Hospital departments that examine patients lying, tilted and standing now move them between two rooms for it. We want one C-arm angiography system with a tilting table, sold with its control trolley and ceiling monitors.

1. Volume: 60 systems a year.
2. Patients: move one of 200 kg on every axis. With resuscitation and accessories, hold 340 kg. Whatever carries the patient needs a safety of 4 on tensile strength.
3. Tilt at least 80° either way, with imaging available in the tilted position.
4. Image 1,650 mm of body length without shifting the patient on the tabletop.
5. Views: 50° to one side and 75° to the other round the body's long axis, and 40° headward and footward, at 13°/s or faster. The tube must also be able to go above the patient.
6. Bring the lying surface down to 870 mm for transfer and up to 1,200 mm for work.
7. Imaging chain, already chosen: tube 36 kg, collimator 14 kg, detector 18 kg with a 300 × 400 mm field. The detector must approach the patient over 250 mm.
8. Room: ceiling at 2,830 mm; every delivered unit passes a door of 1,250 × 2,100 mm; at most 2,300 kg in all.
9. Supply: three-phase 400 V, 32 A. Generator, cooling and image computer have their own cabinets. The frame is earthed at one point only.
10. A detector or collimator that touches someone stops all motion and never pushes with more than 60 N. Stop buttons at table and controls. No axis drops when power or one carrying element fails.
11. Accessory rails to EN ISO 19054, 25 × 10 mm. Three 19-inch monitors with VESA 100 mounts.
12. Works cost: €85,000 without the imaging chain.
13. We are a mid-sized equipment maker with machining, sheet and plate work, welding, painting and assembly. Regular suppliers offer castings, forgings, extrusions, mouldings, printing, composites, gears, drives and electronics.

# The design

**What hangs from the wall side**

The 340 kg load is 3,340 N. With the table fully across, it acts 2,385 mm from the wall. My mass estimates are 404 kg for the C with its imaging chain, holder and carriage; 306 kg for the table with arm and carriage; 408 kg for the beam; and 150 kg for the lift carriage. Lifted weight is (1,268 + 340) × 9.81 = 15.8 kN. The overhang puts about 20 kN·m into the column.

**Design decisions**

1. **One beam tilts both table and C.** A separate ceiling C would have to follow the table: at 80°, a point 1 m from the tilt axis moves 0.98 m vertically. That takes extra long axes, and hangs some 0.4 t from the ceiling. On a common beam the view stays put relative to the patient. The price is that 1.1 t of machine and the patient hang on one neck.

2. **Lift and table travel make room to tilt.** For transfer, the tilt axis lies at 880 mm. The beam is 2,320 mm long and could not turn upright there, so the axis lifts 500 mm. The tabletop's head end is still 1,640 mm from the axis. Moving the table 430 mm footward brings it to 1,210 mm, clear of the floor. A counterweight for the lift would add 1.27 t and break the mass limit, so a 50 × 10 ball screw carries everything. A 1.5 kW motor through 10:1 gives 25 kN against 15.8 kN.

3. **The column is two box uprights, 200 × 100 × 5 mm.** Each takes 10 kN·m fore and aft (66 MPa) and, sideways, half of the tilt torque and of the weight's 160 mm offset from the lifting screw: (6.3 + 15.8 × 0.16) / 2 = 4.4 kN·m (43 MPa). Together that is 109 MPa in S355. Phenolic plates, washers and sleeves insulate the foot from its floor plate, so earth current has one path.

4. **A slewing ring tilts the beam.** A cylinder on a 400 mm crank keeps only 70 mm of lever at 80°, where 0.1 mm of play at its pin would let the tabletop's end swing nearly 2 mm. The largest torque, 6.1 kN·m, comes from the C at its far end (404 × 9.81 × 0.99 = 3.9 kN·m) and a patient about 0.65 m off the axis (2.2 kN·m), before the table's arm balances some of it. A 22-tooth pinion on the 120-tooth ring and a 730:1 worm gearmotor give 6.3 kN·m at 4.5°/s. The neck is 160 mm across with a 110 mm bore for cables: 15 kN·m / 312 cm³ = 48 MPa.

5. **The beam is a closed steel box, because the table twists it.** Its torque is about 7.6 kN·m, or 10 with the C on the same half of the beam. Between web centres the box is 82 × 185 mm, so shear in the 10 mm webs is 10 × 10⁶ / (2 × 82 × 185 × 10) = 33 MPa. An open channel would twist far more. The webs' cable ports are short and round-ended, 90 × 80 mm. In bare webs I estimate 180 MPa at their edges, where a safety of 4 allows 470 / 4 = 117. So the 20 mm hub plate runs on past the ports at the back, and a 10 mm doubler covers the front web there. Both lie outside the box, clear of the loom. The front web is 170 mm high and its doubler 140, so above and below the 80 mm port 90 × 10 = 900 mm² of steel grow to 900 + 60 × 10 = 1,500. That brings the stress to 180 × 900 / 1,500 = 108 MPa; the back has 30 mm.

6. **C and table share two size 35 rails, but not a screw.** With the beam upright, the C needs 4.0 kN and has 5.1. The loaded table needs 6.3 kN and has 8.5. Each carriage is a fork over the beam. Fitting strips are ground to its 4 mm gap, so bolting up does not strain the guides.

7. **The C is a bent aluminium extrusion, 180 mm wide, on rollers.** A 5 mm steel box of that outline would weigh about the same, but its roller grooves would have to be built up and pulled true after welding. In the extrusion they are milled after bending and lined with stainless races. Four rockers carry eight load rollers and four side rollers.

8. **Two toothed belts turn the C.** The 210 kg on this axis, centred about 0.4 m off it, needs 0.8 kN·m; the drive gives 1.4. At peak torque the pull is 2.8 / 1.087 = 2.6 kN, which the two belts share; either one alone still holds the C. A geared ring swivels the holder with 1.5 kN·m against the same 0.8.

9. **The table arm is a box of 200 × 150 × 8 mm, with 16 mm walls at its root.** With 8 mm the root would see 6.6 kN·m / 258 cm³ = 26 MPa, but about 180 at the corners of its weld, where again 117 is allowed. So the first 150 mm are thickened inward, which leaves the bellows their room: the section modulus grows to 443 cm³, and 180 × 258 / 443 = 105 MPa. The 8 mm box that is butted on there sees about 23 MPa. The closed section also takes the twist of a patient who lies headward of it. Height and across each have two rails and a screw. The carbon sandwich top is bought, with the accessory rails laminated on.

10. **The surfaces near the patient float.** The detector's face and the collimator's cap each ride on four plunger switches and springs of 0.725 N/mm, compressed 10 mm at rest and 18 mm when pushed home: 4 × 18 × 0.725 = 52 N. The switches open in the first millimetre of the 8 mm travel. Safety bumpers ring both housings.

11. **Cost decides the covers.** There are 22 large cover shapes. At a guessed €40,000 each, injection tools would cost €880,000, or €2,900 a system over five years. Thermoformed ABS needs only simple moulds. It asks for 3° of draft, open trays and generous corners.

**How it is made at 60 a year**

- Frames: laser-cut plate and sawn sections, welded. Rail beds and ring seats are milled afterwards, because welding moves them.
- Blocks and brackets: milled aluminium. Sheet covers: folded. Swivel hub: sand-cast aluminium, since its hollow cone would waste a billet.
- End caps and slide cover: printed nylon, too intricate to form.
- Bought: guides, ball screws, slewing rings, gearmotors, belts, switches, electronics, spring arm and castors.

**Cables and hoses**

The main loom climbs an energy chain in the stand, passes the neck and enters the beam. Hoses carry it on to the C and the table. Between chain and neck it twists, so these lines must be of torsion grade. The collimator's two cables lie as clock springs outside the beam of rays.

**Assembly and service**

1. Anchor the floor plate. Fit rails, screw and shell to the column, then bolt it down.
2. Add the lift carriage, tilt drive and ring, then the beam with rails, screws and shoes.
3. Slide on the C carriage, grind its strips, bolt and dowel. Add swivel ring, hub and holder.
4. Bring in the C with its rockers, push the axles through, and set rollers and belts.
5. Mount the imaging chain, then the table. Lay cables and close covers stage by stage: the beam's must be shut before the carriages go on.
6. For service, a side door bares the whole electrics panel. A hexagon key winds the detector up by hand.

**Check against the brief**

The model still lacks three things that this list requires before release: the second holds, better seats for the column's M5 screws, and a sensor for the spring arm.

- *Patient 200 kg, moving:* met. The tightest axis, table height, needs 3.9 kN and has 4.7.
- *340 kg, held:* to be tested. The brake on the table's height must hold 5.3 kN. Raising the load takes as much, above the drive's continuous 4.7 kN, so this is not a working movement.
- *Safety of 4:* missed at the M5 threads in the uprights: about three times 66 MPa gives 470 / 198 = 2.4, so the screws of shell and panel must leave the loaded walls. The rest isn't shown. The plain column has 470 / 109 = 4.3. At the two notches, the web ports and the corner of the arm's weld, plain walls would leave 470 / 180 = 2.6; the thicker steel there gives 470 / 108 = 4.4 and 470 / 105 = 4.5. That is thin for estimated loads. At the neck, the front web's 110 mm bore leaves only 900 mm² with the doubler, like a bare port, and tabletop and footrest have no sum yet. All need a stress calculation, and more material where it falls short of 4. The load test must watch them too.
- *Tilt 80°:* met, 90° each way, at full lift and with the table run footward. The C must stay near mid-beam while tilting: from the end of its travel its top would swing to about 3.1 m. So the controller must work out the height of the beam's, the C's and the table's ends from all axes, and stop an axis before they would touch the floor or pass 2,755 mm. That software is still to be written.
- *Body length 1,650 mm:* met. 1,500 mm of relative travel plus 356 mm of field at the isocentre gives 1,856 mm.
- *Views:* met, 60° and 86° round the body, 45° headward and footward, 180° for tube above; 15.3 and 17°/s. Extreme views need table and detector moved clear first.
- *Lying surface:* met, 776 to 1,556 mm at the mattress edge.
- *Detector approach:* met, 300 mm.
- *Ceiling:* met under the bare ceiling, with 75 mm to spare, but not shown under the monitor tracks. At full lift the C reaches about 2,755 mm. The tracks hang at 2,760 mm, and the room's tolerances can use up those 5 mm. So these must be levelled with care, and the controller's limit set from their measured height. The monitor carriage hangs lower than that and must be parked aside, against the stops at the foot end. A sensor in one track sees its leading wheel there and shows the controller that it is parked; at all other times, or with a broken lead, the controller must keep the C and the table below it. The sensor doesn't see the spring arm, which staff must swing clear. This hazard stays open until a sensor on the arm's swing joint guards it.
- *Door:* met. The stand is 1,110 mm wide with its connector plate; the C, about 1,140 mm deep, goes in lengthwise.
- *Mass:* met, by an estimate of 2,020 kg.
- *Supply and earth:* met. The axis motors total under 7 kW of the 22 kW that 32 A gives, and the column is insulated from the floor.
- *Contact:* to be tested. The springs reach 52 N at the end of their travel, and the detector's face adds about 9 N of its own weight when it comes down from above. So motion must stop within 7 mm to stay under 60 N. The bumpers' force from the side must be measured at full speed.
- *Stop buttons:* met, on table and trolley.
- *Power failure:* to be tested. The loaded drives have spring-applied brakes.
- *Failure of one carrying element:* missed. Nuts and belts are doubled, but each screw, its coupling and the pinions of tilt and swivel are single, as is the orbit pulley. I kept them so for cost and room, but before release every axis that can drop needs a second hold that still works when any of these breaks. Room for it has to be found, and its weight must stay within the 280 kg left under the mass limit and keep the column, now at 109 MPa, below 117.
- *Rails and monitor mounts:* met in size, with rails of 25 × 10 mm and three mounts of 100 × 100 mm. The notched rails' strength is to be tested to EN ISO 19054.
- *Cost:* not costed. Suppliers' quotes must be set against the €85,000. Formed covers, cut-and-welded frames and shared screw parts serve it.
- *60 a year:* the processes suit it; capacity is to be tested on the first batch.

design.py (build123d, millimetres) builds the pieces and their assembly, and ends with product, the parts list, where each made piece names the folder of its shop programs. Its other words: bodies: what moves as one, the first standing still; joins: how the copies of a body hold; joints: a tree, each at 0 in the pose drawn; stops: copies that meet at the end of a range; loops: pins that close a linkage; couples: gears, screws, belts and cables; springs: their two ends; cables: drawn only; order: each copy with the way it comes from, and how far; show: about six seconds of the product at work; stands: false if it is held, hung or bolted down; mounted: what a wall, door or bench holds; slings: cloth or cord fast to two bodies; bends: pressed aside as the other moves; carries: the load of its use; yearly: how many are made in a year; spec: the ratings, loads, sizes and flows of such a product; drives: what moves each axis; tools: tool points with their payload; tolerances: datums, sizes and fits that matter, by piece. Part 1 of 7:

FILE: design.py
"""Multipurpose tilting C-arm angiography system, with its control trolley and ceiling monitors.

x runs from the wall to the patient, y along the table toward the footrest. A piece that is used in several places is built
round its own seat; the others are built round the origin of their link.
"""
from collections import namedtuple
from dataclasses import dataclass, replace
from functools import cache
from math import acos, asin, atan2, cos, degrees, hypot, radians, sin, sqrt, tan

from build123d import *


CUT = Mode.SUBTRACT
Via = namedtuple("Via", "u v")  # in an outline: a point that an arc passes through
Window = namedtuple("Window", "plane points depth")  # an opening that is routed into a cover
Guide = namedtuple("Guide", "rail_w rail_h block_w height block_l holes block_screw rail_screw rail_grip pitch")
ScrewSet = namedtuple("ScrewSet", "d journal stub coupling_d side block_l bearing_d bearing_w bearing_pcd small nut_d nut_l flange_d flats nut_pcd nut_holes big bed_l buffer_d buffer_l bracket tail")
Bracket = namedtuple("Bracket", "top length middle holes")
Bar = namedtuple("Bar", "width bed shoulder")
Roller = namedtuple("Roller", "d width stud pitch stud_l eccentric eccentric_l grip")
Ring = namedtuple("Ring", "module teeth pinion_teeth bore race_d height step inner_pcd outer_pcd inner_bolts outer_bolts")
Gearmotor = namedtuple("Gearmotor", "side depth motor_side motor_l pilot shaft_d shaft_l bolt shoulder keys washer", defaults=(0, 0, None))

# ---- Standard parts
PITCH = {3: 0.5, 4: 0.7, 5: 0.8, 6: 1, 8: 1.25, 10: 1.5, 12: 1.75, 16: 2}  # ISO 261
CLEARANCE = {3: 3.4, 4: 4.5, 5: 5.5, 6: 6.6, 8: 9, 10: 11, 12: 13.5, 16: 17.5}  # ISO 273
CAP_HEAD = {3: 5.5, 4: 7, 5: 8.5, 6: 10, 8: 13, 10: 16, 12: 18, 16: 24}  # ISO 4762
COUNTERBORE = {4: 8.5, 5: 9.5, 6: 11, 8: 15, 10: 18, 12: 20, 16: 26}
BUTTON_HEAD = {4: (7.6, 2.2), 5: (9.5, 2.75), 6: (10.5, 3.3), 10: (17.5, 5.5)}  # ISO 7380
KEY = {16: (5, 2), 25: (8, 3), 40: (12, 3), 60: (18, 4)}  # DIN 6885: width, height over the shaft
WIDE_WASHER = (8.4, 23, 4)  # DIN 6340
PLAY, SEAT_PLAY, LEAD_IN, SEAM = 0.03, 0.1, 0.5, 1
EDGE_BREAK = 0.3  # on cut edges that a hand meets

# ---- Axes, and their ranges from the pose as drawn
TILT_Z, ISO_X, ISO_Z, ORBIT_POSE, TABLE_Y = 880, 2285, 1150, 4, 565
LIFT_RANGE, TILT_RANGE, TRAVEL_RANGE = (0, 500), (-90, 90), (-990, 510)
SWIVEL_RANGE, ORBIT_RANGE, SLIDE_RANGE, TURN_RANGE = (-45, 180), (-64, 82), (0, 300), (-90, 90)
ALONG_RANGE, HEIGHT_RANGE, ACROSS_RANGE = (0, 430), (-30, 250), (-175, 175)

# ---- Guides (ISO 12090), ball screws, slewing rings and gearmotors
GUIDE_45 = Guide(45, 38, 86, 70, 139, (60, 60), 10, (12, 35), 21, 105)
GUIDE_35 = Guide(34, 29, 70, 55, 112, (50, 50), 8, (8, 30), 17, 80)
GUIDE_20 = Guide(20, 17.5, 44, 30, 77, (36, 32), 5, (5, 20), 9, 60)
SCREW_50 = ScrewSet(50, 35, 25, 55, 120, 110, 90, 34, 75, 8, 75, 140, 110, 85, 93, (-45, -15, 15, 45), 10, 140, 60, 19, Bracket(75, 120, 70, (88, 80)), (25, 52, 15))  # nuts to DIN 69051-5, form B
SCREW_32 = ScrewSet(32, 20, 16, 36, 80, 87, 68, 28, 53, 6, 50, 105, 80, 62, 65, (-45, 0, 45), 8, 90, 40, 15, Bracket(32, 70, 60, (68, 22)), (20, 42, 12))
LEAD, BUFFER_GAP, NUT_FLANGE, NUT_RELIEF, PILOT_DEPTH, MOTOR_FLANGE = 10, 2, 12, 1, 3, 8
TAIL_L, TAIL_FOOT = 20, 15
LIFT_BAR, BEAM_BAR, TABLE_BAR = Bar(60, 20, 5), Bar(45, 20, 5), Bar(45, 17, 3)
SENSOR_D, SENSOR_PITCH, SENSOR_L, SENSOR_LEAD = 12, 1, 38, 3
LIFT_MOTOR_L, TRAVEL_MOTOR_L, TABLE_MOTOR_L = 330, 230, 160
TILT_RING = Ring(5, 120, 22, 400, 484, 56, 8, 432, 540, (12, 16), (16, 12, 25))  # bolts: size, count, length in the ring
SWIVEL_RING = Ring(3, 136, 26, 250, 318, 45, 6, 276, 360, (10, 12), (10, 12, 20))
RING_RECESS, RING_PLAY, SPIGOT_GAP = 2, 0.2, 2
BACKLASH = 0.06  # of the module
END_WASHER, SWIVEL_WASHER, TILT_WASHER = (40, 5), (55, 5), (76, 8)
TILT_GEAR = Gearmotor(210, 150, 110, 250, 130, 60, 78, 12, 8, 2, TILT_WASHER)
SWIVEL_GEAR = Gearmotor(130, 100, 80, 180, 90, 40, 72, 10, 8, 2, SWIVEL_WASHER)
ORBIT_GEAR = Gearmotor(80, 80, 70, 150, 50, 25, 69, 8, 6, 1, END_WASHER)
SLIDE_GEAR = Gearmotor(40, 40, 38, 130, 24, 16, 353, 4)

# ---- Covers
WALL, DRAFT, SKIRT, SHEET = 3, 3, 10, 1.5
RIM_GAP = 2  # a formed cover seats on its posts before its rim meets the next one
SEALING_WASHER, SQUEEZE = (5.3, 10, 1), 0.15

# ---- Stand
PLATE_X, PLATE_W, PLATE_T, INSULATOR_T = (0, 1125), 1360, 15, 3
STAND_W, STAND_H, STAND_SEAM_X, STAND_EDGE_X, STAND_CROWN_X, PLINTH_X, PLINTH_H = 1070, 1820, 345, 400, 450, 472, 200
MIDDLE_W, SLOT_W, SLOT_Z = 332, 210, (780, 1650)
FOOT_X, FOOT_W, FOOT_T, FOOT_BUSH_D, FOOT_WASHER = (4, 380), 960, 20, 21, (65, 10)
DOOR_Z, DOOR_RETURN = 200, 15
UPRIGHT_D, UPRIGHT_W, UPRIGHT_WALL, UPRIGHT_Y, HEAD_T = 200, 100, 5, 300, 10
LIFT_RAIL_L, LIFT_BLOCK_Z, LIFT_PLATE_T = 1040, 195, 25
LIFT_SCREW_Y, LIFT_NUT_Z, SCREW_WALL_T = -160, -215, 25
RIB_Z, RIB_T, RIB_W, MASK_X, MASK_W, MASK_Z = (300, 1700), 10, 16, 426, 250, (-450, 320)
STRAP, STRAP_PITCH = (20, 70, 6), 44
TILT_PINION_AT, TILT_FLANGE_D, TILT_FLANGE_T, NECK_D, NECK_WALL, NECK_SOCKET = -75, 580, 44, 160, 25, 34
PANEL_X, PANEL_Z, PANEL_T, MODULE, MODULE_PITCH = (15, 325), (340, 1660), 5, (60, 140, 190), (72, 260)
BOARD, BOARD_HOLES, BOARD_T, BOARD_RISE = (100, 70), (90, 60), 1.6, 10

# ---- Beam
BEAM_L, BEAM_H, BEAM_X, BEAM_CROWN, BEAM_CROWN_R, BEAM_END_T = 2320, 400, (586, 762), 39, 900, 15
BOX_X, BOX_H, FLANGE_T, WEB_T, HUB_PLATE, PORT_Y, WEB_PORT = (670, 770), 200, 15, 10, (730, 20), 300, (90, 80)
DOUBLER_H, DOUBLER_T = 140, 10  # as long as the hub plate
BEAM_RAIL_X, BEAM_RAIL_L, BEAM_SCREW_X, BEAM_SLOT, BACKING = 720, 2280, 632, 42, (8, 12)
SHOE_W, SHOE_Y, SHOE_T, SHOE_CHANNEL, SHOE_BLOCK_Y, SHOE_RIB, FITTING_T = 80, (-125, 215), 15, 3, (-65, 155), (30, 30, 240), 4
YOKE_W, YOKE_T, CARRIAGE_X = 260, 25, (790, 820)
HOSE_D, TABLE_HOSE_D, ELBOW_THREAD, ELBOW_BORE, ELBOW_FLANGE, ELBOW_RISE = 60, 34, 63, 54, 4, 50

# ---- C carriage and holder
CARRIAGE_W, CARRIAGE_Z, CARRIAGE_COVER_X = 472, (-600, 308), (602, 786, 980)
SWIVEL_PINION_TOOTH, HUB_D, HUB_FLANGE, HUB_NECK_D, HUB_BORE, HUB_L = 21, 390, 20, 184, 90, 137
HOLDER_W, HOLDER_H, HOLDER_BACK, HOLDER_R, HOLDER_GAP = 362, 616, -1299, 1028, 190
HOLDER_PLATE_T, CHEEK_Y, CHEEK_H = 20, (118, 138), 560
PIVOT_R, PIVOT_AT, AXLE_D, ROCKER_Y, ROLLER_V, TIE_D, TIE_WALL = 1150, 12, 25, (93, 113), 48, 70, 20
LOAD_ROLLER, SIDE_ROLLER, SIDE_ROLLER_R = Roller(35, 18, 16, 1.5, 32.5, 20, 14, 20), Roller(26, 12, 10, 1, 23, 13, 10, 14), 1093  # ISO 7063, with eccentric collars
BELT_W, BELT_T, BELT_Y, BELT_PITCH, BELT_TOOTH, BELT_PLAY, BELT_WAY = 25, 4.5, 16.5, 10, 2.5, 1, 84  # AT10
PULLEY_D, PULLEY_TEETH, PULLEY_W, PULLEY_X, IDLER_D, IDLER_AT = 77.7, 25, 64, -1210, 120, 4.3
BELT_CLAMP, CHEEK_BLOCK_X, JACK_Y, TAPE_Y = (34.4, 82, 4), (-1135, -1115), 105, 70

# ---- C, tube and detector; angles on the C count from the level of its centre, upward
C_R, C_SIDE_R, C_INNER_R, C_W, C_ENDS = 1095, 995, 983, 180, (-103.5, 79.5)
GROOVE_R, GROOVE_DEPTH, RACE, BELT_R, C_ROOM = (1031.3, 1072.8), 22, (3, 22), 1083, (993, 1075, 116)
RACE_BOND, SIDE_RACE_R, SIDE_RACE_Y = 0.2, (1078, 1094), (87.5, 90.5)
GROOVE_GUARD, GUARD_V, GUARD_PITCH, ORBIT_BUFFER = (30, 12, 20), 74, 13, (26, 12, 18)
C_COVER_W, COVER_BAR, COVER_BAR_R = 172, (20, 40), 955
HUMP_HALF, HUMP_R, HUMP_BARS, GUSSET_BARS, GUSSET_TIE, TUBE_BAR = 18, 845, (-10, 10), (59.5, 73.5), (-262, 600), -59
C_PORTS = (-64, -2, 2, 66)
TONGUE_X, TONGUE_T, TONGUE_W, TONGUE_END, TONGUE_RIB_Y, TONGUE_RIB = -178, 12, 140, 584, 43, (41, 8)
SLIDE_RAIL_Y, SLIDE_RAIL_L, SLIDE_BLOCK_Z, SLIDE_SCREW_X, SLIDE_NUT_Z, SAFETY_NUT_TOP, SLIDE_LEAD = 45, 456, (622, 700), -198, (610, 640), 652, 4
SLIDE_LOOM, CLIP_Z = (-209, -61), 369
SLIDE_FOOT_Z, SPINE_T, SLIDE_W, SLIDE_BACK, SLIDE_TOP, COLLAR_D, COLLAR_TOP = (253, 265), 12, 160, -152, 745, 240, 320
DUCT_X, DUCT_W, DUCT_TOP = (-223, -168), 152, 590
SLIDE_ROWS = [(318, 104, 78), (370, 54, 62), (430, 6, 40), (510, -42, 22), (610, -80, 15), (SLIDE_TOP, -103, 12)]  # z, front, corner radius
TURN_D, TURN_H, TURN_FLOOR, TURN_BORE, TURN_BEARING = 200, 48, 12, 50, (55, 120, 15)
STATOR_D, ROTOR_D, TURN_MOTOR_Z = (152, 186), (134, 150), (17, 41)
DETECTOR, DETECTOR_Z, DETECTOR_BAND_Z, PANEL_BODY, FRAME_T = (410, 520), (70, 208), (121, 146), (370, 480, 95), 8
COLLIMATOR_Z, COLLIMATOR_BAND_Z, COLLIMATOR_BASE, COLLIMATOR_TOP = (-730, -515), (-578, -553), (350, 310), (300, 280)
COLLIMATOR_BODY, COLLIMATOR_NECK = (270, 250), (220, 200)
GUARD_TRAVEL, PLUNGER_D, SWITCH_L, LEAD_HOLE, BUMPER_PROUD = 8, 8, 32, 6, 6  # the switches open in the first millimetre
SPRING_WIRE, SPRING_D, SPRING_COILS, SPRING_FREE, SPRING_FITTED = 0.8, 10.6, 6, 28, 18  # four of them press with 29 N, and 52 N at the end of the travel
FOCUS_Z, ANODE_D, TUBE_D, TUBE_X, DECK_Z, DECK_W = -800, 120, 160, (-240, 175), (-778, -766), 188
TUBE_COVER_W, TUBE_COVER_TOP, TUBE_COVER_END, TUBE_CAP_D = 224, -758, 258, 32
BULGE_ROWS = [(-60.5, 915, 30, -5), (-63, 917, 42, 6), (-69, 922, 58, 15), (-80, 925, 66, 19), (-93, 926, 68, 20), (-98, 926, 63, 17), (-101, 926, 54, 7), (-103.5, 926, 42, -6)]  # angle, radius, roundness, rise

# ---- Table; heights count from the tilt axis
TABLE_PLATE_Z, HEIGHT_RAIL_Y, HEIGHT_BLOCK_Z, TABLE_RAIL_L, ARM_PLATE_T, TABLE_RIB_T = (-590, 246), 90, (-490, -230), 660, 20, 15
TABLE_HOOD_W, TABLE_HOOD_Z, TABLE_HOOD_X, FINGER_GAP, BELLOWS, PLEATS = 310, (-610, 420), 940, 25, (15, 216), 14
ARM_END, ARM_W, ARM_Z, ARM_WALL, ACROSS_RAIL_Y, ACROSS_BLOCK_X, ACROSS_NUT_X = 2325, 200, (-437, -287), 8, 72, (1900, 2090), 1815
SADDLE_X, SADDLE_T, NOSE_T, ARM_HOOD_X = (1790, 2528), 30, 20, (945, 1605)
ARM_ROOT_L, ARM_ROOT_WALL = 150, 16
SLEEVE_X, SLEEVE_W, SLEEVE_Z = (1430, 2570), 226, (-475, -186)
TOP_X, TOP_W, TOP_Y, TOP_Z, TOP_EDGE, DISH = 2210, 644, (-2205, 85), -124, 16, 30
MATTRESS_T, MATTRESS_SEAM, FOOT_PAD, BOLSTER, BOLSTER_Y = 50, -1765, (330, 22), (540, 215, 145), -2028
BASE_W, BASE_Y, BASE_H = 708, (-335, 96), 85
FOOTREST_Y, FOOTREST_TOP, FOOTREST_TOP_W, FOOTREST_HOLES, CLAMP_Y, CLAMP_T, CLAMP_TOP = (55, 75), 292, 490, (32, 96, 160, 224), (-248, 80), 20, -35
SIDE_RAIL_Y, RAIL_PLAY, LATCH_Y, LATCH_PITCH, LATCH_D, LATCH_LIFT = (-1000, 85), 0.4, -220, 50, 10, 9
GRIP_D, GRIP_L, GRIP_H, GRIP_R, GRIP_SEAT = 14, 170, 58, 30, 20

# ---- Trolley and monitors
TROLLEY_AT, MONITORS_AT, FACING = (3123, 637), (3096, 1230), 26
LEG, LEG_X, LEG_Y, LEG_Z, POST, POST_WALL, POST_AT, POST_TOP = (120, 40, 5), 250, (-30, 470), 90, 50, 5, (215, 425), 1020
CONSOLE_RAIL, CONSOLE_RAIL_L, CONSOLE_RAIL_Z = (10, 25), 450, (862, 973)  # the 25 x 10 accessory rail of EN ISO 19054
PUSH_D, PUSH_X, PUSH_FRONT, PUSH_Z, PUSH_R, GUARD_D = 25, (-240, 315), 170, 812, 45, 20
SCREEN, SCREEN_Z, CARRIER_T, MAST, MAST_Z = (412, 336, 70), (1510, 1922), 8, (100, 50, 6), (1200, 2130)
HANDLE_X, HANDLE_Z, HANDLE_D, HANDLE_WALL, HANDLE_TOP = 432, 1235, 25, 2, 1770
CEILING_Z, TRACK_X, TRACK_Y, TRACK, TRACK_WALL, TRACK_SLOT = 2830, (2480, 2980), (-1000, 2320), (70, 70), 6, 24
HANGER_Y, BRIDGE_T, BRIDGE_DROP, RUNNER_Y, RUNNER_L = 335, 15, 30, (-80, 720), 200
SWING_RANGE, BOOM_RANGE, MAST_RANGE, ELBOW_Z, ROD_DROP = (-150, 90), (-28, 10), (-90, 90), -290, 45

# ---- Sizes that follow
FOOT_Z = (PLATE_T + INSULATOR_T, PLATE_T + INSULATOR_T + FOOT_T)
UPRIGHT_X = (SHEET, SHEET + UPRIGHT_D)
HEAD_Z = (STAND_H - SHEET - HEAD_T, STAND_H - SHEET)
COLUMN_SIDE = UPRIGHT_Y + UPRIGHT_W / 2
LIFT_RAIL_X = UPRIGHT_X[1] + LIFT_BAR.bed
LIFT_PLATE_X = (LIFT_RAIL_X + GUIDE_45.height, LIFT_RAIL_X + GUIDE_45.height + LIFT_PLATE_T)
TILT_RING_X, SWIVEL_RING_X = LIFT_PLATE_X[1] - RING_RECESS, CARRIAGE_X[1] - RING_RECESS
TILT_FLANGE_X = (TILT_RING_X + TILT_RING.height, TILT_RING_X + TILT_RING.height + TILT_FLANGE_T)
NECK_X = (TILT_FLANGE_X[1] - NECK_SOCKET, BOX_X[0] - HUB_PLATE[1])
CROWN_R = ((STAND_W / 2) ** 2 + (STAND_CROWN_X - STAND_EDGE_X) ** 2) / (2 * (STAND_CROWN_X - STAND_EDGE_X))
BOX_END = BEAM_L / 2 - BEAM_END_T
SHOE_Z = BOX_H / 2 + BEAM_BAR.bed + GUIDE_35.height - SHOE_CHANNEL
YOKE_Z = SHOE_Z + SHOE_T + SHOE_RIB[1] + FITTING_T
SWIVEL_RISE = ISO_Z - TILT_Z
HUB_X = SWIVEL_RING_X + SWIVEL_RING.height
HOLDER_X = (HUB_X + HUB_L - ISO_X, HUB_X + HUB_L - ISO_X + HOLDER_PLATE_T)
ROLLER_U = PIVOT_R - sqrt((sum(GROOVE_R) / 2) ** 2 - ROLLER_V**2)
SPINE_X = TONGUE_X + TONGUE_T + GUIDE_20.height
FRAME_Z = (SLIDE_FOOT_Z[0] - TURN_H - FRAME_T, SLIDE_FOOT_Z[0] - TURN_H)
COLLIMATOR_PLATE_Z = (DECK_Z[1] + TURN_H, DECK_Z[1] + TURN_H + FRAME_T)
TUBE_Z = FOCUS_Z - ANODE_D / 2
ARM_PLATE_X = CARRIAGE_X[1] + TABLE_BAR.bed + GUIDE_35.height
ARM_ROOT_X = (ARM_PLATE_X + ARM_PLATE_T, ARM_PLATE_X + ARM_PLATE_T + ARM_ROOT_L)
SADDLE_Z = (ARM_Z[1] + TABLE_BAR.bed + GUIDE_35.height, ARM_Z[1] + TABLE_BAR.bed + GUIDE_35.height + SADDLE_T)
DISH_R = ((TOP_W / 2) ** 2 + DISH**2) / (2 * DISH)
DISH_Z = TOP_Z - DISH + DISH_R


# ======== Sketches and features; a feature works on the part that is being built
PLANES = {"x": Plane.YZ, "y": Plane.XZ, "z": Plane.XY}
WAYS = {"+x": (1, 0, 0), "-x": (-1, 0, 0), "+y": (0, 1, 0), "-y": (0, -1, 0), "+z": (0, 0, 1), "-z": (0, 0, -1)}
SIDES = {-1: "-y", 1: "+y"}
HERE, OVER = Location(), Rot(180, 0, 0)


def about(size, middle=0):
    return (middle - size / 2, middle + size / 2)


def mid(span):
    return sum(span) / 2


def grid(us, vs):
    return [(u, v) for u in us for v in vs]


def polar(r, angle):
    return (r * cos(radians(angle)), r * sin(radians(angle)))


def circle(pcd, count, start=45):
    return [polar(pcd / 2, start + k * 360 / count) for k in range(count)]


def on_c(r, angle):
    """x and z of a point of the C."""
    return polar(r, 180 - angle)


def rect(us, vs, r=0):
    return [(u, v, r) if r else (u, v) for u, v in ((us[0], vs[0]), (us[1], vs[0]), (us[1], vs[1]), (us[0], vs[1]))]


def round_of(d, u=0, v=0):
    return [(u + d / 2, v), Via(u, v + d / 2), (u - d / 2, v), Via(u, v - d / 2)]


def both_sides(half):
    """An outline from its right half."""
    return half + [Via(-p[0], p[1]) if isinstance(p, Via) else (-p[0], *p[1:]) for p in reversed(half)]


def level(axis, at):
    return PLANES[axis].offset(-at if axis == "y" else at)


def seat(way, at, spot=(0, 0), along=None):
    """A place on a face that looks that way."""
    plane = level(way[1], at)
    return Plane(plane.from_local_coords(spot), x_dir=WAYS[along] if along else plane.x_dir, z_dir=WAYS[way]).location


def radial(angle, r):
    """A place on the C, with z toward the isocentre and y across the C."""
    return Rot(0, angle, 0) * Pos(-r, 0, 0) * Rot(0, 90, 0)


def outline(points, inset=0):
    """A sketch through corners (u, v) or (u, v, radius)."""
    with BuildSketch() as sketch:
        with BuildLine():
            for a, b, c in zip(points, points[1:] + points[:1], points[2:] + points[:2]):
                if isinstance(b, Via):
                    ThreePointArc(a[:2], tuple(b), c[:2])
                elif not isinstance(a, Via):
                    Line(a[:2], b[:2])
        make_face()
        for corner in points:
            if len(corner) == 3:
                fillet(sketch.vertices().sort_by_distance((*corner[:2], 0))[0], corner[2])
        if inset:
            offset(amount=-inset, kind=Kind.INTERSECTION)
    return sketch.sketch


def pad(axis, span, points, mode=Mode.ADD, inset=0):
    extrude(level(axis, min(span)) * outline(points, inset), amount=abs(span[1] - span[0]), dir=WAYS["+" + axis], mode=mode)


def block(xs, ys, zs, mode=Mode.ADD):
    with Locations((mid(xs), mid(ys), mid(zs))):
        Box(*(abs(b - a) for a, b in (xs, ys, zs)), mode=mode)


def pins(places, d, span, mode=Mode.ADD):
    with Locations(*[place * Pos(0, 0, mid(span)) for place in places]):
        Cylinder(d / 2, abs(span[1] - span[0]), mode=mode)


def disc(axis, span, d, spots=((0, 0),), mode=Mode.ADD):
    pins([seat("+" + axis, 0, spot) for spot in spots], d, span, mode)


def bore(axis, span, d, spots=((0, 0),)):
    disc(axis, span, d, spots, CUT)


def turned(points, mode=Mode.ADD):
    """Revolves corners (r, z) about z."""
    revolve(Plane.XZ * outline(points), Axis.Z, mode=mode)


def arc_of_c(points, ends=C_ENDS, mode=Mode.ADD):
    """Sweeps corners (y, r) along the C."""
    plane = Plane(Rot(0, ends[0], 0) * Rot(0, 0, 90))
    revolve(plane * outline(points), Axis.Y, ends[1] - ends[0], mode=mode)


def box_tube(axis, span, us, vs, wall):
    pad(axis, span, rect(us, vs, 1.5 * wall))
    pad(axis, span, rect(us, vs, 1.5 * wall), CUT, wall)


def folded(axis, span, path, t=SHEET, r=2):
    """Bent sheet that lies on the left of the path; a corner may name its own inside radius."""
    spots = [Vector(*p[:2]) for p in path]
    runs = [(b - a).normalized() for a, b in zip(spots, spots[1:])]
    near, far = [], []
    for corner, spot, a, b in zip(path, spots, runs[:1] + runs, runs + runs[-1:]):
        across = spot + Vector(-a.Y - b.Y, a.X + b.X) * (t / (1 + a.dot(b)))
        inside, turn = corner[2] if len(corner) == 3 else r, a.cross(b).Z
        near.append((spot.X, spot.Y, inside + t * (turn > 0))[: 2 if a is b else 3])
        far.append((across.X, across.Y, inside + t * (turn < 0))[: 2 if a is b else 3])
    pad(axis, span, near + far[::-1])


def deburred(sheet, t=SHEET):
    """Sheet or plate with the cut edges of both its faces broken; the screw holes lie under heads."""
    with BuildPart() as part:
        add(sheet)
        rims = [face for face in part.faces() if face.area < t * face.outer_wire().length / 2 and len(face.edges()) > 3]
        edges = [edge for face in rims for edge in face.edges()]
        chamfer([edge for edge in edges if sum(map(edge.is_same, edges)) == 1], EDGE_BREAK)
    return part.part


def key(d, span, count=1):
    reach = d / 2 + KEY[d][1]
    block((-reach * (count - 1), reach), about(KEY[d][0] - PLAY), span)


def keyway_outline(d, count=1):
    reach = d / 2 + KEY[d][1] + 0.4
    return rect((-reach * (count - 1), reach), about(KEY[d][0]), 0.5)


def keyed_bore(d, span, count=1):
    bore("z", span, d)
    pad("z", span, keyway_outline(d, count), CUT)


def gear_outline(module, teeth):
    """Involute teeth of 20 degrees, the first on the x axis."""
    pitch_r = module * teeth / 2
    base_r, tip_r, root_r = pitch_r * cos(radians(20)), pitch_r + module, pitch_r - 1.25 * module
    fillet_r, low_r = root_r + 0.2 * module, max(base_r, root_r + 0.5 * module)

    def unrolled(r):
        return degrees(tan(acos(base_r / r)) - acos(base_r / r))

    def half(r):
        if r < base_r:  # the trochoid that the hob's corner leaves
            run, corner = sqrt(r**2 - root_r**2), (0.29 + BACKLASH / 2) * module
            return 180 / teeth - degrees((corner - run) / pitch_r + atan2(run, root_r))
        return 90 / teeth - degrees(BACKLASH / teeth) + unrolled(pitch_r) - unrolled(r)

    radii = [root_r, fillet_r, low_r, pitch_r, tip_r]
    flanks = [(r, -half(r)) for r in radii] + [(r, half(r)) for r in reversed(radii)]
    return [Via(*polar(r, a + k * 360 / teeth)) if r in (fillet_r, pitch_r) else polar(r, a + k * 360 / teeth) for k in range(teeth) for r, a in flanks]


def bearing_ring(free_d, race_d, span, race_z):
    r, vee = race_d / 2 + PLAY * (free_d > race_d), (span[1] - span[0]) / 8
    turned([(free_d / 2, span[0]), (r, span[0]), (r, race_z - vee), (r + vee, race_z), (r, race_z + vee), (r, span[1]), (free_d / 2, span[1])])


# ======== Screws
@dataclass(frozen=True)
class Screws:
    """A pattern of equal screws. A seat lies under a head; the thread begins grip below it."""

    d: int
    length: int
    grip: float
    seats: list
    head: str = "Cap"

    def moved(self, *places):
        return replace(self, seats=[place * own for place in places for own in self.seats])


def screws(d, length, grip, way, at, spots, head="Cap"):
    return Screws(d, length, grip, [seat(way, at, spot) for spot in spots], head)


def cover_screws(way, at, spots, grip=WALL):
    return screws(5, 12, grip, way, at, spots, "Button")


def dowels(d, length, way, at, spots):
    return screws(d, length, 0, way, at, spots, "Dowel")


def ream(*patterns):
    for pattern in patterns:
        pins(pattern.seats, pattern.d, (-pattern.length - 2, 1), CUT)


def clear(*patterns, sunk=0):
    for pattern in patterns:
        pins(pattern.seats, CLEARANCE[pattern.d], (-pattern.grip - 1, 1), CUT)
        if sunk:
            pins(pattern.seats, COUNTERBORE[pattern.d], (0, sunk), CUT)


def tap(*patterns):
    for pattern in patterns:
        r, pitch = pattern.d / 2, PITCH[pattern.d]
        core, start, thread = r - pitch / 2, 1 - pattern.grip, -pattern.length - 2 * pitch
        floor = thread - 2 * pitch
        with BuildPart(mode=Mode.PRIVATE) as hole:
            turned([(0, start), (r, start), (r, thread), (core, thread), (core, floor), (0, floor - core / tan(radians(59)))])
        with Locations(*pattern.seats):
            add(hole.part, mode=CUT)


def make_cap_screw(d, length):
    with BuildPart() as part:
        r = CAP_HEAD[d] / 2
        turned([(0, -length), (d / 2 - 0.4, -length), (d / 2, 0.4 - length), (d / 2, 0), (r, 0), (r, 0.9 * d), (r - 0.1 * d, d), (0, d)])
        pad("z", (0.45 * d, d), circle(0.92 * d, 6), CUT)
    return part.part


def make_button_screw(d, length):
    with BuildPart() as part:
        r, h = BUTTON_HEAD[d][0] / 2, BUTTON_HEAD[d][1]
        turned([(0, -length), (d / 2, -length), (d / 2, 0), (r, 0), (r, 0.15 * h), Via(0.75 * r, 0.66 * h), (0.42 * r, h), (0, h)])
        pad("z", (0.4 * h, h), circle(0.68 * d, 6), CUT)
    return part.part


def make_dowel(d, length):
    with BuildPart() as part:
        disc("z", (0, length), d)
        chamfer(part.edges().filter_by(GeomType.CIRCLE), LEAD_IN)
    return part.part


def make_spacer(d, length):
    """Hexagon spacer with a stud below and a tapped hole above."""
    with BuildPart() as part:
        pad("z", (0, length), circle(2 * d, 6))
        disc("z", (-1.6 * d, 0), d)
        bore("z", (length - 2.4 * d, length), d)
    return part.part


# ======== Thermoformed covers: a skin is the outer body, or with an inset the room inside it
def tray(way, rim, depth, points, edge, inset=0, skirt=SKIRT):
    plane = level(way[1], rim - skirt if way[0] == "+" else rim + skirt)
    face = (plane * outline(points, inset - skirt * tan(radians(DRAFT)))).face()
    with BuildPart(mode=Mode.PRIVATE) as body:
        extrude(face if face.normal_at().dot(Vector(WAYS[way])) > 0 else -face, amount=skirt + depth - inset, taper=DRAFT)
        if edge:
            fillet(body.faces().sort_by(Axis((0, 0, 0), WAYS[way]))[-1].edges(), edge - inset)
    return body.part


def shell(skin, xs=about(9000), ys=about(9000), zs=about(9000), windows=()):
    add(skin(0))
    add(skin(WALL), mode=CUT)
    block(xs, ys, zs, Mode.INTERSECT)
    for opening in windows:
        extrude(opening.plane * outline(opening.points), amount=opening.depth, dir=-opening.plane.z_dir, mode=CUT)


def window(way, at, depth, points):
    plane = Plane(seat(way, at))
    flip = plane.y_dir.dot(PLANES[way[1]].y_dir)
    return Window(plane, [Via(p[0], flip * p[1]) if isinstance(p, Via) else (p[0], flip * p[1], *p[2:]) for p in points], depth)


# ======== Linear guides: x along the rail, z up from its foot
def rail_section(guide):
    w, h = guide.rail_w / 2, guide.rail_h
    return both_sides([(w, 0), (w, 0.3 * h), (0.75 * w, 0.45 * h), (0.75 * w, 0.6 * h), (w, 0.75 * h), (w, h)])


def rail_screws(guide, length):
    count = int((length - 30) // guide.pitch) + 1
    return screws(*guide.rail_screw, guide.rail_grip, "+z", guide.rail_grip, [((k - (count - 1) / 2) * guide.pitch, 0) for k in range(count)])


def block_screws(guide, grip=0, length=None):
    return screws(guide.block_screw, length or 1.75 * guide.block_screw, grip, "+z", guide.height + grip, grid(*map(about, guide.holes)))


def make_rail(guide, length):
    with BuildPart() as part:
        pad("x", about(length), rail_section(guide))
        clear(rail_screws(guide, length), sunk=guide.rail_h)
    return part.part


def make_guide_block(guide):
    with BuildPart() as part:
        block(about(0.76 * guide.block_l), about(guide.block_w), (0.15 * guide.height, guide.height))
        block(about(guide.block_l), about(guide.block_w - 2), (0.15 * guide.height, guide.height - 2))  # end caps with wipers
        pad("x", about(guide.block_l), rail_section(guide), CUT, -PLAY)
        tap(block_screws(guide))
    return part.part


def make_rail_bar(guide, length, bar):
    """The rail lies between two shoulders, on a bed that is milled in the welded frame."""
    with BuildPart() as part:
        block(about(length), about(bar.width), (-bar.bed, bar.shoulder))
        block(about(length), about(guide.rail_w + SEAT_PLAY), (0, bar.shoulder), CUT)
        tap(rail_screws(guide, length))
    return part.part


def make_lift_rail_bar():
    return make_rail_bar(GUIDE_45, LIFT_RAIL_L, LIFT_BAR)


def make_beam_rail_bar():
    return make_rail_bar(GUIDE_35, BEAM_RAIL_L, BEAM_BAR)


def make_table_rail_bar():
    return make_rail_bar(GUIDE_35, TABLE_RAIL_L, TABLE_BAR)


# ======== Ball screw drives: z along the screw from the thrust bearing's seat, y up from the bed
def nut_start(size):
    return size.bearing_w + BUFFER_GAP + size.buffer_l


@dataclass(frozen=True)
class ScrewDrive:
    """nut: the screw's axis under the middle of the nut bracket's screws; back: the travel from there toward the motor."""

    size: ScrewSet
    nut: Location
    back: float
    stroke: float

    @property
    def flange(self):
        return self.nut * Pos(0, 0, -self.size.bracket.middle)

    @property
    def head(self):
        return self.flange * Pos(0, 0, -self.back - nut_start(self.size))

    @property
    def length(self):
        return nut_start(self.size) + self.stroke + self.size.nut_l + self.size.buffer_l + BUFFER_GAP

    @property
    def tail(self):
        return self.head * Pos(0, 0, self.length)

    @property
    def sensors(self):
        """The nut's flange trips one and the end of its bracket the other, just before the buffers."""
        return [self.flange * seat("+y", -self.size.nut_d / 2 - 7, (0, z - self.back)) for z in (SENSOR_LEAD, self.stroke + NUT_FLANGE + self.size.bracket.length - SENSOR_LEAD)]

    def bracket_screws(self, grip, length):
        return bracket_screws(self.size, grip, length).moved(self.flange)


def bearing_screws(size):
    return screws(size.small, 5 * round((size.bearing_w + 2 * size.small) / 5), size.bearing_w, "+z", size.bearing_w, circle(size.bearing_pcd, 4))


def motor_screws(size):
    return screws(size.small, 20, MOTOR_FLANGE, "-z", -MOTOR_FLANGE, grid(*[about(size.side - 2 * size.small - 2)] * 2))


def bed_screws(size):
    return screws(size.big, size.bed_l, size.side, "+y", size.side / 2, grid(about(0.75 * size.side), (28 - size.block_l, -12)))


def nut_screws(size):
    return screws(size.big, 25, NUT_FLANGE, "-z", 0, [polar(size.nut_pcd / 2, side + a) for side in (0, 180) for a in size.nut_holes])


def bracket_screws(size, grip, length):
    return screws(size.big, length, grip, "+y", size.bracket.top + grip, grid(about(size.bracket.holes[0]), about(size.bracket.holes[1], size.bracket.middle)))


def tail_screws(size):
    return screws(6, 30, TAIL_FOOT, "+y", TAIL_FOOT - size.side / 2, grid(about(size.tail[1] + 30), [TAIL_L / 2]))


def drive_bed(drive):
    """The tapped holes that a screw drive needs in what it stands on."""
    tap(bed_screws(drive.size).moved(drive.head), tail_screws(drive.size).moved(drive.tail))
    pins(drive.sensors, SENSOR_D, (-SENSOR_L - 5, 0), CUT)


def drive_block_outline(size):
    return rect(about(size.side), about(size.side), 2)


def bracket_outline(size):
    return rect(about(size.flange_d + 6), (-(size.nut_d // 2) - 5, size.bracket.top))


def tail_outline(size):
    r, foot, bed = size.tail[1] / 2 + 4.5, size.tail[1] / 2 + 21, -size.side / 2
    return both_sides([(foot, bed), (foot, bed + TAIL_FOOT), (r, bed + TAIL_FOOT, 4.5), (r, r, 12)])


def lead_in(d, at, way):
    """Chamfers the mouth of a bore on the z axis that opens upward (1) or downward (-1)."""
    turned([(0, at), (d / 2 + LEAD_IN, at), (d / 2, at - way * LEAD_IN), (0, at - way * LEAD_IN)], CUT)


def make_drive_block(size=SCREW_32):
    with BuildPart() as part:
        pad("z", (-size.block_l, PILOT_DEPTH), drive_block_outline(size))
        bore("z", (-size.block_l, 0), size.coupling_d + 5)
        bore("z", (0, PILOT_DEPTH), size.bearing_d)
        bore("z", (-size.block_l, PILOT_DEPTH + 1 - size.block_l), 0.75 * size.side)
        lead_in(size.bearing_d, PILOT_DEPTH, 1)
        lead_in(0.75 * size.side, -size.block_l, -1)
        tap(bearing_screws(size), motor_screws(size).moved(Pos(0, 0, -size.block_l)))
        clear(bed_screws(size))
    return part.part


def make_nut_bracket(size=SCREW_32):
    with BuildPart() as part:
        span = (NUT_FLANGE, NUT_FLANGE + size.bracket.length)
        pad("z", span, bracket_outline(size))
        bore("z", span, size.nut_d)
        lead_in(size.nut_d, NUT_FLANGE, -1)
        tap(nut_screws(size), bracket_screws(size, 0, 2 * size.big))
    return part.part


def make_tail_block(size=SCREW_32):
    with BuildPart() as part:
        pad("z", (0, TAIL_L), tail_outline(size))
        bore("z", (0, size.tail[2] + 1), size.tail[1])  # the bearing floats
        bore("z", (0, TAIL_L), size.tail[1] - 6)
        lead_in(size.tail[1], 0, -1)
        clear(tail_screws(size))
    return part.part


def make_lift_tail_block():
    return make_tail_block(SCREW_50)


def make_ball_screw(drive):
    size = drive.size
    with BuildPart() as part:
        end = -size.block_l / 2
        disc("z", (size.bearing_w, drive.length - 1), size.d)  # ball track
        disc("z", (drive.length - 1, drive.length), size.tail[0] + 5)
        disc("z", (drive.length, drive.length + size.tail[2]), size.tail[0])
        disc("z", (-14, size.bearing_w), size.journal)
        disc("z", (end, -14), size.stub)
        key(size.stub, (end + 2, -20))
    return part.part


def make_ball_nut(size):
    with BuildPart() as part:
        disc("z", (0, NUT_FLANGE), size.flange_d)
        block(about(size.flange_d), about(size.flats), (0, NUT_FLANGE), Mode.INTERSECT)
        disc("z", (NUT_FLANGE, size.nut_l - 23), size.nut_d - PLAY)
        disc("z", (size.nut_l - 23, size.nut_l), size.nut_d - 3)  # safety nut
        bore("z", (0, size.nut_l), size.d + 2 * PLAY)
        clear(nut_screws(size))
    return part.part


def make_bush(inside, outside, length):
    with BuildPart() as part:
        disc("z", (0, length), outside)
        bore("z", (0, length), inside)
    return part.part


def make_buffer(size):
    """It turns with the screw, inside the heads of the thrust bearing's screws."""
    return make_bush(size.d - 0.6, size.buffer_d, size.buffer_l)


def make_thrust_inner(size):
    with BuildPart() as part:
        bearing_ring(size.journal, size.d + 2, (0, size.bearing_w), size.bearing_w / 2)
    return part.part


def make_thrust_outer(size):
    with BuildPart() as part:
        bearing_ring(size.bearing_d, size.d + 2, (0, size.bearing_w), size.bearing_w / 2)
        clear(bearing_screws(size))
    return part.part


def make_tail_ring(size, outer):
    inside, outside, width = size.tail
    race = inside + 0.32 * (outside - inside)
    return make_bush(race + 2 * PLAY, outside, width) if outer else make_bush(inside, race, width)


def make_locknut(size):
    with BuildPart() as part:
        disc("z", (-12, 0), size.d)
        bore("z", (-12, 0), size.journal)
        bore("z", (-12, 0), 4, circle(size.d, 4))
    return part.part


def make_coupling(size):
    with BuildPart() as part:
        web = -size.block_l / 2
        disc("z", (9 - size.block_l, -16), size.coupling_d)
        keyed_bore(size.stub, (web, -16))
        keyed_bore(size.stub, (9 - size.block_l, web - 7))
    return part.part


def make_servo(size, length):
    """Planetary gear, motor, brake and encoder in line, with the plug at the back."""
    with BuildPart() as part:
        half, corner = size.side / 2 - 1, size.side / 4
        pad("z", (-MOTOR_FLANGE, 0), rect(about(size.side - 1), about(size.side - 1), 4))
        disc("z", (0, PILOT_DEPTH), 0.75 * size.side - PLAY)
        disc("z", (-0.3 * length, -MOTOR_FLANGE), size.side - 4)
        pad("z", (30 - length, -0.3 * length), both_sides([(half - corner, -half), (half, corner - half), (half, half - corner), (half - corner, half)]))
        disc("z", (12 - length, 30 - length), size.side - 12)
        block(about(26), about(26), (-length, 12 - length))
        bore("z", (-30, PILOT_DEPTH), size.stub + 2 * PLAY)
        clear(motor_screws(size))
    return part.part


def make_servo_shaft(size):
    with BuildPart() as part:
        end = size.block_l / 2 - 7
        disc("z", (-30 + PLAY, end), size.stub)
        key(size.stub, (12, end - 2))
    return part.part


def make_limit_sensor():
    with BuildPart() as part:
        disc("z", (-SENSOR_L, 0), SENSOR_D)
    return part.part


def make_nut(d, flats, height, flange=0):
    with BuildPart() as part:
        pad("z", (0, height), circle(flats / cos(radians(30)), 6, 0))
        if flange:
            disc("z", (0, height / 4), flange)
        bore("z", (0, height), d)
    return part.part


# ======== Slewing rings and right-angle gearmotors: z along the axis from the mounting face
def inner_bolts(ring):
    d, count = ring.inner_bolts
    grip = ring.height - ring.step - d - 1
    return screws(d, 5 * round((grip + 1.5 * d) / 5), grip, "+z", grip, circle(ring.inner_pcd, count, 0))


def outer_bolts(ring, grip=0):
    d, count, depth = ring.outer_bolts
    return screws(d, grip + depth, grip, "+z", ring.height + grip, circle(ring.outer_pcd, count, 0))


def spigot(ring):
    """Corners (r, z) of the pilot that centres a flange in the toothed ring."""
    r, tip = (ring.race_d - RING_PLAY) / 2, SPIGOT_GAP - ring.step
    return [(r - LEAD_IN, tip), (r, tip + LEAD_IN), (r, 0)]


def centre_distance(ring):
    return ring.module * (ring.teeth + ring.pinion_teeth) / 2


def gear_bolts(gear, grip=0, back=False):
    length = 5 * round((grip + 1.5 * gear.bolt) / 5) if grip else 2 * gear.bolt
    way, at = ("-z", -gear.depth - grip) if back else ("+z", grip)
    return screws(gear.bolt, length, grip, way, at, grid(*[about(gear.side - 3 * gear.bolt)] * 2))


def end_screw(gear):
    """The shaft ends 1 inside the wheel, so that the washer clamps the wheel to the shaft's shoulder."""
    grip = 1 + gear.washer[1]
    return screws(8, 20, grip, "+z", gear.shaft_l + grip, [(0, 0)])


def make_inner_ring(ring):
    with BuildPart() as part:
        bearing_ring(ring.bore, ring.race_d, (0, ring.height - ring.step), ring.height / 2)
        clear(inner_bolts(ring), sunk=20)
    return part.part


def make_gear_ring(ring):
    with BuildPart() as part:
        span = (ring.step, ring.height)
        pad("z", span, gear_outline(ring.module, ring.teeth))
        bore("z", span, ring.outer_pcd)
        bearing_ring(ring.outer_pcd + 2, ring.race_d, span, ring.height / 2)
        tap(outer_bolts(ring))
    return part.part


def make_pinion(ring, gear):
    with BuildPart() as part:
        span = (0, gear.shaft_l + 1 - gear.shoulder)
        pad("z", span, gear_outline(ring.module, ring.pinion_teeth))
        keyed_bore(gear.shaft_d, span, gear.keys)
        lead_in(gear.shaft_d, 0, -1)
    return part.part


def make_tilt_pinion():
    return make_pinion(TILT_RING, TILT_GEAR)


def make_swivel_pinion():
    return make_pinion(SWIVEL_RING, SWIVEL_GEAR)


def make_end_washer():
    return make_bush(CLEARANCE[8], *END_WASHER)


def make_swivel_washer():
    return make_bush(CLEARANCE[8], *SWIVEL_WASHER)


def make_tilt_washer():
    return make_bush(CLEARANCE[8], *TILT_WASHER)


def make_gearmotor(gear, back=False, boss=PILOT_DEPTH):
    """The motor lies along x, with brake, encoder and plug at its end."""
    with BuildPart() as part:
        end, axis = gear.side / 2 + gear.motor_l, (0, -gear.depth / 2)
        pad("z", (-gear.depth, 0), rect(about(gear.side), about(gear.side), gear.bolt))
        disc("z", (0, boss), gear.pilot - PLAY)
        pad("x", (gear.side / 2, end - 30), rect(about(gear.motor_side), about(gear.motor_side, axis[1]), gear.motor_side / 5))
        disc("x", (end - 30, end - 10), gear.motor_side - 8, [axis])
        disc("x", (end - 10, end), 22, [axis])
        bore("z", (-30, boss), gear.shaft_d + 2 * PLAY)
        bore("z", (-30, -20), gear.shaft_d + 6)
        tap(gear_bolts(gear, back=back))
    return part.part


def make_gear_shaft(gear):
    with BuildPart() as part:
        disc("z", (-30 + PLAY, gear.shaft_l), gear.shaft_d)
        disc("z", (-30 + PLAY, -20 - PLAY), gear.shaft_d + 5)
        disc("z", (PILOT_DEPTH + 1, gear.shoulder), gear.shaft_d + 10)
        key(gear.shaft_d, (gear.shoulder + 3, gear.shaft_l - 2), gear.keys)
        tap(end_screw(gear))
    return part.part


# ======== Hose fittings and boards
ELBOW_MOUTH, HOSE_SOCKET = seat("+x", ELBOW_RISE + 10, (0, ELBOW_RISE)), 25
HOSE_FLANGE_SCREWS = screws(5, 12, 4, "+z", 4, grid(about(56), [0]))


def make_hose_elbow():
    """z out of the cover; the hose leaves along x."""
    with BuildPart() as part:
        d, r = HOSE_D + 6, ELBOW_RISE - ELBOW_FLANGE
        disc("z", (-12, 0), ELBOW_THREAD)
        disc("z", (0, ELBOW_FLANGE), d + 12)
        bore("z", (-12, ELBOW_FLANGE), ELBOW_BORE)
        disc("x", (r, ELBOW_RISE + 10), d + 4, [(0, ELBOW_RISE)])
        bore("x", (r, ELBOW_RISE + 10), ELBOW_BORE, [(0, ELBOW_RISE)])
        with BuildSketch(level("z", ELBOW_FLANGE)):
            Circle(d / 2)
            Circle(ELBOW_BORE / 2, mode=CUT)
        revolve(axis=Axis((r, 0, ELBOW_FLANGE), WAYS["+y"]), revolution_arc=90)
    return part.part


def hose_socket():
    disc("z", (0, HOSE_SOCKET), TABLE_HOSE_D + 8)
    bore("z", about(2 * HOSE_SOCKET), TABLE_HOSE_D - 4)


def make_hose_reducer():
    with BuildPart() as part:
        disc("z", (-12, 0), ELBOW_BORE + 0.6)
        disc("z", (0, 4), HOSE_D + 10)
        hose_socket()
    return part.part


def make_hose_flange():
    with BuildPart() as part:
        pad("z", (0, HOSE_FLANGE_SCREWS.grip), rect(about(70), about(TABLE_HOSE_D + 12), 8))
        hose_socket()
        clear(HOSE_FLANGE_SCREWS)
    return part.part


def make_elbow_nut():
    with BuildPart() as part:
        pad("z", (-7, 0), circle(ELBOW_THREAD + 20, 6, 0))
        bore("z", (-7, 0), ELBOW_THREAD)
    return part.part


def make_gland(cable_d, thread_d):
    with BuildPart() as part:
        r = thread_d / 2 + 1
        turned([(0, -8), (thread_d / 2, -8), (thread_d / 2, 0), (r, 0), (r, r + 12, 3), (0, r + 12)])
        pad("z", (0, 4), circle(1.15 * thread_d + 4, 6))
        bore("z", (-8, r + 12), cable_d)
    return part.part


EARTH_SCREW = screws(5, 10, 2, "+z", 2, [(0, 0)])  # on a spot that is kept free of paint
BOARD_SPOTS = grid(*map(about, BOARD_HOLES))
BOARD_SCREWS = screws(3, 6, BOARD_T, "+z", BOARD_T, BOARD_SPOTS)
BOARD_STUDS = screws(3, 5, 0, "+z", -BOARD_RISE, BOARD_SPOTS)


def make_stop_board():
    with BuildPart() as part:
        block(*map(about, BOARD), (0, BOARD_T))
        bore("z", (0, BOARD_T), 3.2, BOARD_SPOTS)
    return part.part


def make_sensor_board():
    return make_stop_board()


# ======== Stand: origin on the floor under the middle of its back
def on_crown(y, z):
    """A place on the stand's crowned front."""
    return Pos(STAND_CROWN_X - CROWN_R, 0, z) * Rot(0, 0, degrees(asin(y / CROWN_R))) * seat("+x", CROWN_R)


def crown_x(y, inset):
    return STAND_CROWN_X - CROWN_R + sqrt((CROWN_R - inset) ** 2 - y**2)


def front_screws(ys, zs):
    return Screws(5, 12, WALL, [on_crown(y, z) for y, z in grid(ys, zs)], "Button")


ANCHORS = screws(16, 80, PLATE_T, "+z", PLATE_T, grid((35, 110, 200, 300), about(FOOT_W + 46)))  # close to the foot bolts, which lift the plate with 25 kN a side
FOOT_BOLTS = screws(16, 50, FOOT_T + 2 * INSULATOR_T + FOOT_WASHER[1], "+z", FOOT_Z[1] + INSULATOR_T + FOOT_WASHER[1], grid((40, 110, 230, 340), about(FOOT_W - 130)))  # preload 40 kN
LIFT_RAILS = [seat("+x", LIFT_RAIL_X, (y, TILT_Z + mid(LIFT_RANGE)), "+z") for y in about(2 * UPRIGHT_Y)]
LIFT_DRIVE = ScrewDrive(SCREW_50, seat("+z", TILT_Z + LIFT_NUT_Z, (LIFT_PLATE_X[0] - SCREW_50.bracket.top, LIFT_SCREW_Y), "-y"), 0, LIFT_RANGE[1])
SCREW_WALL_X = LIFT_PLATE_X[0] - SCREW_50.bracket.top - SCREW_50.side / 2
LIFT_BED_DOWELS = dowels(16, 50, "-y", -SCREW_50.side / 2 - SCREW_WALL_T, grid(about(44), [8 - SCREW_50.block_l / 2]))  # the dowels bear the lifted weight
LIFT_NUT_DOWELS = dowels(16, 50, "+y", SCREW_50.bracket.top + LIFT_PLATE_T, grid(about(60), [SCREW_50.bracket.middle]))
SHELL_SCREWS = cover_screws("-x", 0, grid(about(2 * UPRIGHT_Y), (150, 920, 1690)), SHEET)
ROOF_SCREWS = cover_screws("+z", STAND_H, grid((40, 170), about(400)), SHEET)

SIDE_COVER_SCREWS = {side: front_screws((side * 210, side * 400), RIB_Z) for side in SIDES}
STRAP_Z, MIDDLE_SCREW_Y = about(STRAP_PITCH, SLOT_Z[0] + SEAM), about(280)
MIDDLE_SCREWS = [front_screws(MIDDLE_SCREW_Y, [z]) for z in RIB_Z]
STRAP_SCREWS = [front_screws(MIDDLE_SCREW_Y, [z]) for z in STRAP_Z]
PANEL_Y, PANEL_SPOTS = COLUMN_SIDE + 15 + PANEL_T, grid((40, 170), (PANEL_Z[0] + 15, PANEL_Z[1] - 15))
PANEL_STUDS, PANEL_SCREWS = screws(5, 8, 0, "+y", COLUMN_SIDE, PANEL_SPOTS), screws(5, 12, PANEL_T, "+y", PANEL_Y, PANEL_SPOTS)
MODULES = [seat("+y", PANEL_Y, (mid(PANEL_X) + (k % 4 - 1.5) * MODULE_PITCH[0], PANEL_Z[1] - 160 - k // 4 * MODULE_PITCH[1])) for k in range(16)]
MODULE_SCREWS = screws(5, 12, 3, "+z", 3, [(0, y) for y in about(MODULE[2] + 16)])
STOP_BOARD = seat("+y", PANEL_Y + BOARD_RISE, (262, 480))
INLET, INLET_GLANDS = seat("+y", STAND_W / 2, (210, 110)), (-80, -40, 0, 40, 80)  # mains, high voltage, coolant, imaging, trolley
DOOR_POSTS = grid((40, 170), (DOOR_Z + 30, STAND_H - 70))
DOOR_SCREWS = cover_screws("+y", STAND_W / 2, DOOR_POSTS, SHEET)
INLET_SCREWS = cover_screws("-z", -SHEET, grid(about(200), about(80)), SHEET)
STAND_EARTH = seat("+z", FOOT_Z[1], (290, 360))
BLIND_TOP = RIB_Z[1] - RIB_T / 2


def floor_plate_blank():
    with BuildPart() as part:
        pad("z", (0, PLATE_T), rect(PLATE_X, about(PLATE_W), 20))
        clear(ANCHORS)
        tap(FOOT_BOLTS)
    return part.part


def make_floor_plate():
    return deburred(floor_plate_blank(), PLATE_T)


def make_anchor(pattern):
    with BuildPart() as part:
        disc("z", (-pattern.grip, 1.4 * pattern.d), pattern.d)
        disc("z", (0, 3), 2 * pattern.d)
        pad("z", (3, 3 + 0.9 * pattern.d), circle(1.7 * pattern.d, 6))
    return part.part


def make_insulating_plate():
    with BuildPart() as part:
        pad("z", (PLATE_T, FOOT_Z[0]), rect(FOOT_X, (UPRIGHT_Y - 70, FOOT_W / 2), 10))
        clear(FOOT_BOLTS)
    return part.part


def make_column_foot():
    with BuildPart() as part:
        pad("z", FOOT_Z, rect(FOOT_X, about(FOOT_W), 10))
        pad("z", FOOT_Z, rect((FOOT_X[0] + 35, FOOT_X[1] - 40), (-75, 215), 20), CUT)
        pins(FOOT_BOLTS.seats, FOOT_BUSH_D + 0.5, (-FOOT_BOLTS.grip, 0), CUT)
        tap(EARTH_SCREW.moved(STAND_EARTH))
    return part.part


def make_insulating_washer():
    return make_bush(FOOT_BUSH_D + 0.5, FOOT_WASHER[0] + 3, INSULATOR_T)


def make_foot_washer():
    """Spreads a foot bolt's preload over the laminate, at 14 MPa."""
    return make_bush(CLEARANCE[FOOT_BOLTS.d], *FOOT_WASHER)


def make_upright(side):
    with BuildPart() as part:
        box_tube("z", (FOOT_Z[1], HEAD_Z[0]), UPRIGHT_X, about(UPRIGHT_W, side * UPRIGHT_Y), UPRIGHT_WALL)
        tap(SHELL_SCREWS, PANEL_STUDS)
    return part.part


def make_head_upright():
    return make_upright(-1)


def make_foot_upright():
    return make_upright(1)


def make_column_head():
    with BuildPart() as part:
        pad("z", HEAD_Z, rect(UPRIGHT_X, about(2 * COLUMN_SIDE + 20), 5))
        bore("z", HEAD_Z, 40, grid([mid(UPRIGHT_X)], about(2 * UPRIGHT_Y)))  # vents
        tap(ROOF_SCREWS)
    return part.part


def make_column_gusset():
    with BuildPart() as part:
        reach, height, toe = FOOT_X[1] - UPRIGHT_X[1] - 15, 520, 20
        pad("y", about(10), [(0, 0), (reach, 0), (reach, toe), (toe, height), (0, height)])
    return part.part


def make_screw_wall():
    with BuildPart() as part:
        top = LIFT_DRIVE.tail.position.Z + 2 * TAIL_L
        pad("x", (SCREW_WALL_X - SCREW_WALL_T, SCREW_WALL_X), rect((UPRIGHT_W / 2 - UPRIGHT_Y, LIFT_SCREW_Y + 65), (FOOT_Z[1], top)))
        drive_bed(LIFT_DRIVE)
        ream(LIFT_BED_DOWELS.moved(LIFT_DRIVE.head))
    return part.part


def make_lift_drive_block():
    with BuildPart() as part:
        add(make_drive_block(SCREW_50))
        ream(LIFT_BED_DOWELS)
    return part.part


def make_lift_nut_bracket():
    with BuildPart() as part:
        add(make_nut_bracket(SCREW_50))
        bore("z", (NUT_FLANGE + SCREW_50.bracket.length / 2, NUT_FLANGE + SCREW_50.bracket.length), SCREW_50.nut_d + NUT_RELIEF)
        ream(LIFT_NUT_DOWELS)
    return part.part


def make_cover_rib():
    with BuildPart() as part:
        tip, root = MASK_W / 2 + 2, UPRIGHT_X[1] - 90
        front = [(crown_x(y, WALL), y) for y in (tip, UPRIGHT_Y, COLUMN_SIDE + 70)]
        back = [(crown_x(y, WALL + RIB_W), y) for y in (COLUMN_SIDE, UPRIGHT_Y, tip)]
        leg = [(root + 60, front[2][1]), (root, COLUMN_SIDE + 20), (root, COLUMN_SIDE)]
        pad("z", about(RIB_T), [front[0], Via(*front[1]), front[2], *leg, back[0], Via(*back[1]), back[2]])
        tap(*(pattern.moved(Pos(0, 0, -RIB_Z[0])) for pattern in (SIDE_COVER_SCREWS[1], MIDDLE_SCREWS[0])))
    return part.part


def make_electrics_panel():
    with BuildPart() as part:
        pad("y", (PANEL_Y - PANEL_T, PANEL_Y), rect(PANEL_X, PANEL_Z, 8))
        clear(PANEL_SCREWS)
        tap(MODULE_SCREWS.moved(*MODULES), BOARD_STUDS.moved(STOP_BOARD))
    return part.part


def make_module(depth):
    """A book-shaped unit for the panel, with a row of keyed plugs above and below."""
    with BuildPart() as part:
        block(about(MODULE[0]), about(MODULE[2] + 30), (0, MODULE_SCREWS.grip))
        pad("z", (0, depth), rect(about(MODULE[0]), about(MODULE[2] - 24), 3))
        block(about(20), about(MODULE[2]), (20, depth - 8))
        clear(MODULE_SCREWS)
    return part.part


def stand_shell_sheet():
    """It is screwed to the column before that is set at the wall; over the inlet, its foot side is open for the door."""
    with BuildPart() as part:
        half = STAND_W / 2
        folded("z", (FOOT_Z[0], HEAD_Z[1]), [(STAND_SEAM_X, half), (0, half), (0, -half), (STAND_SEAM_X, -half)])
        block((0, STAND_SEAM_X), (half - 5, half), (DOOR_Z - SEAM, STAND_H), CUT)
        with Locations(INLET):
            Box(190, 60, 10, mode=CUT)
        clear(SHELL_SCREWS, INLET_SCREWS.moved(INLET))
    return part.part


def make_stand_shell():
    return deburred(stand_shell_sheet())
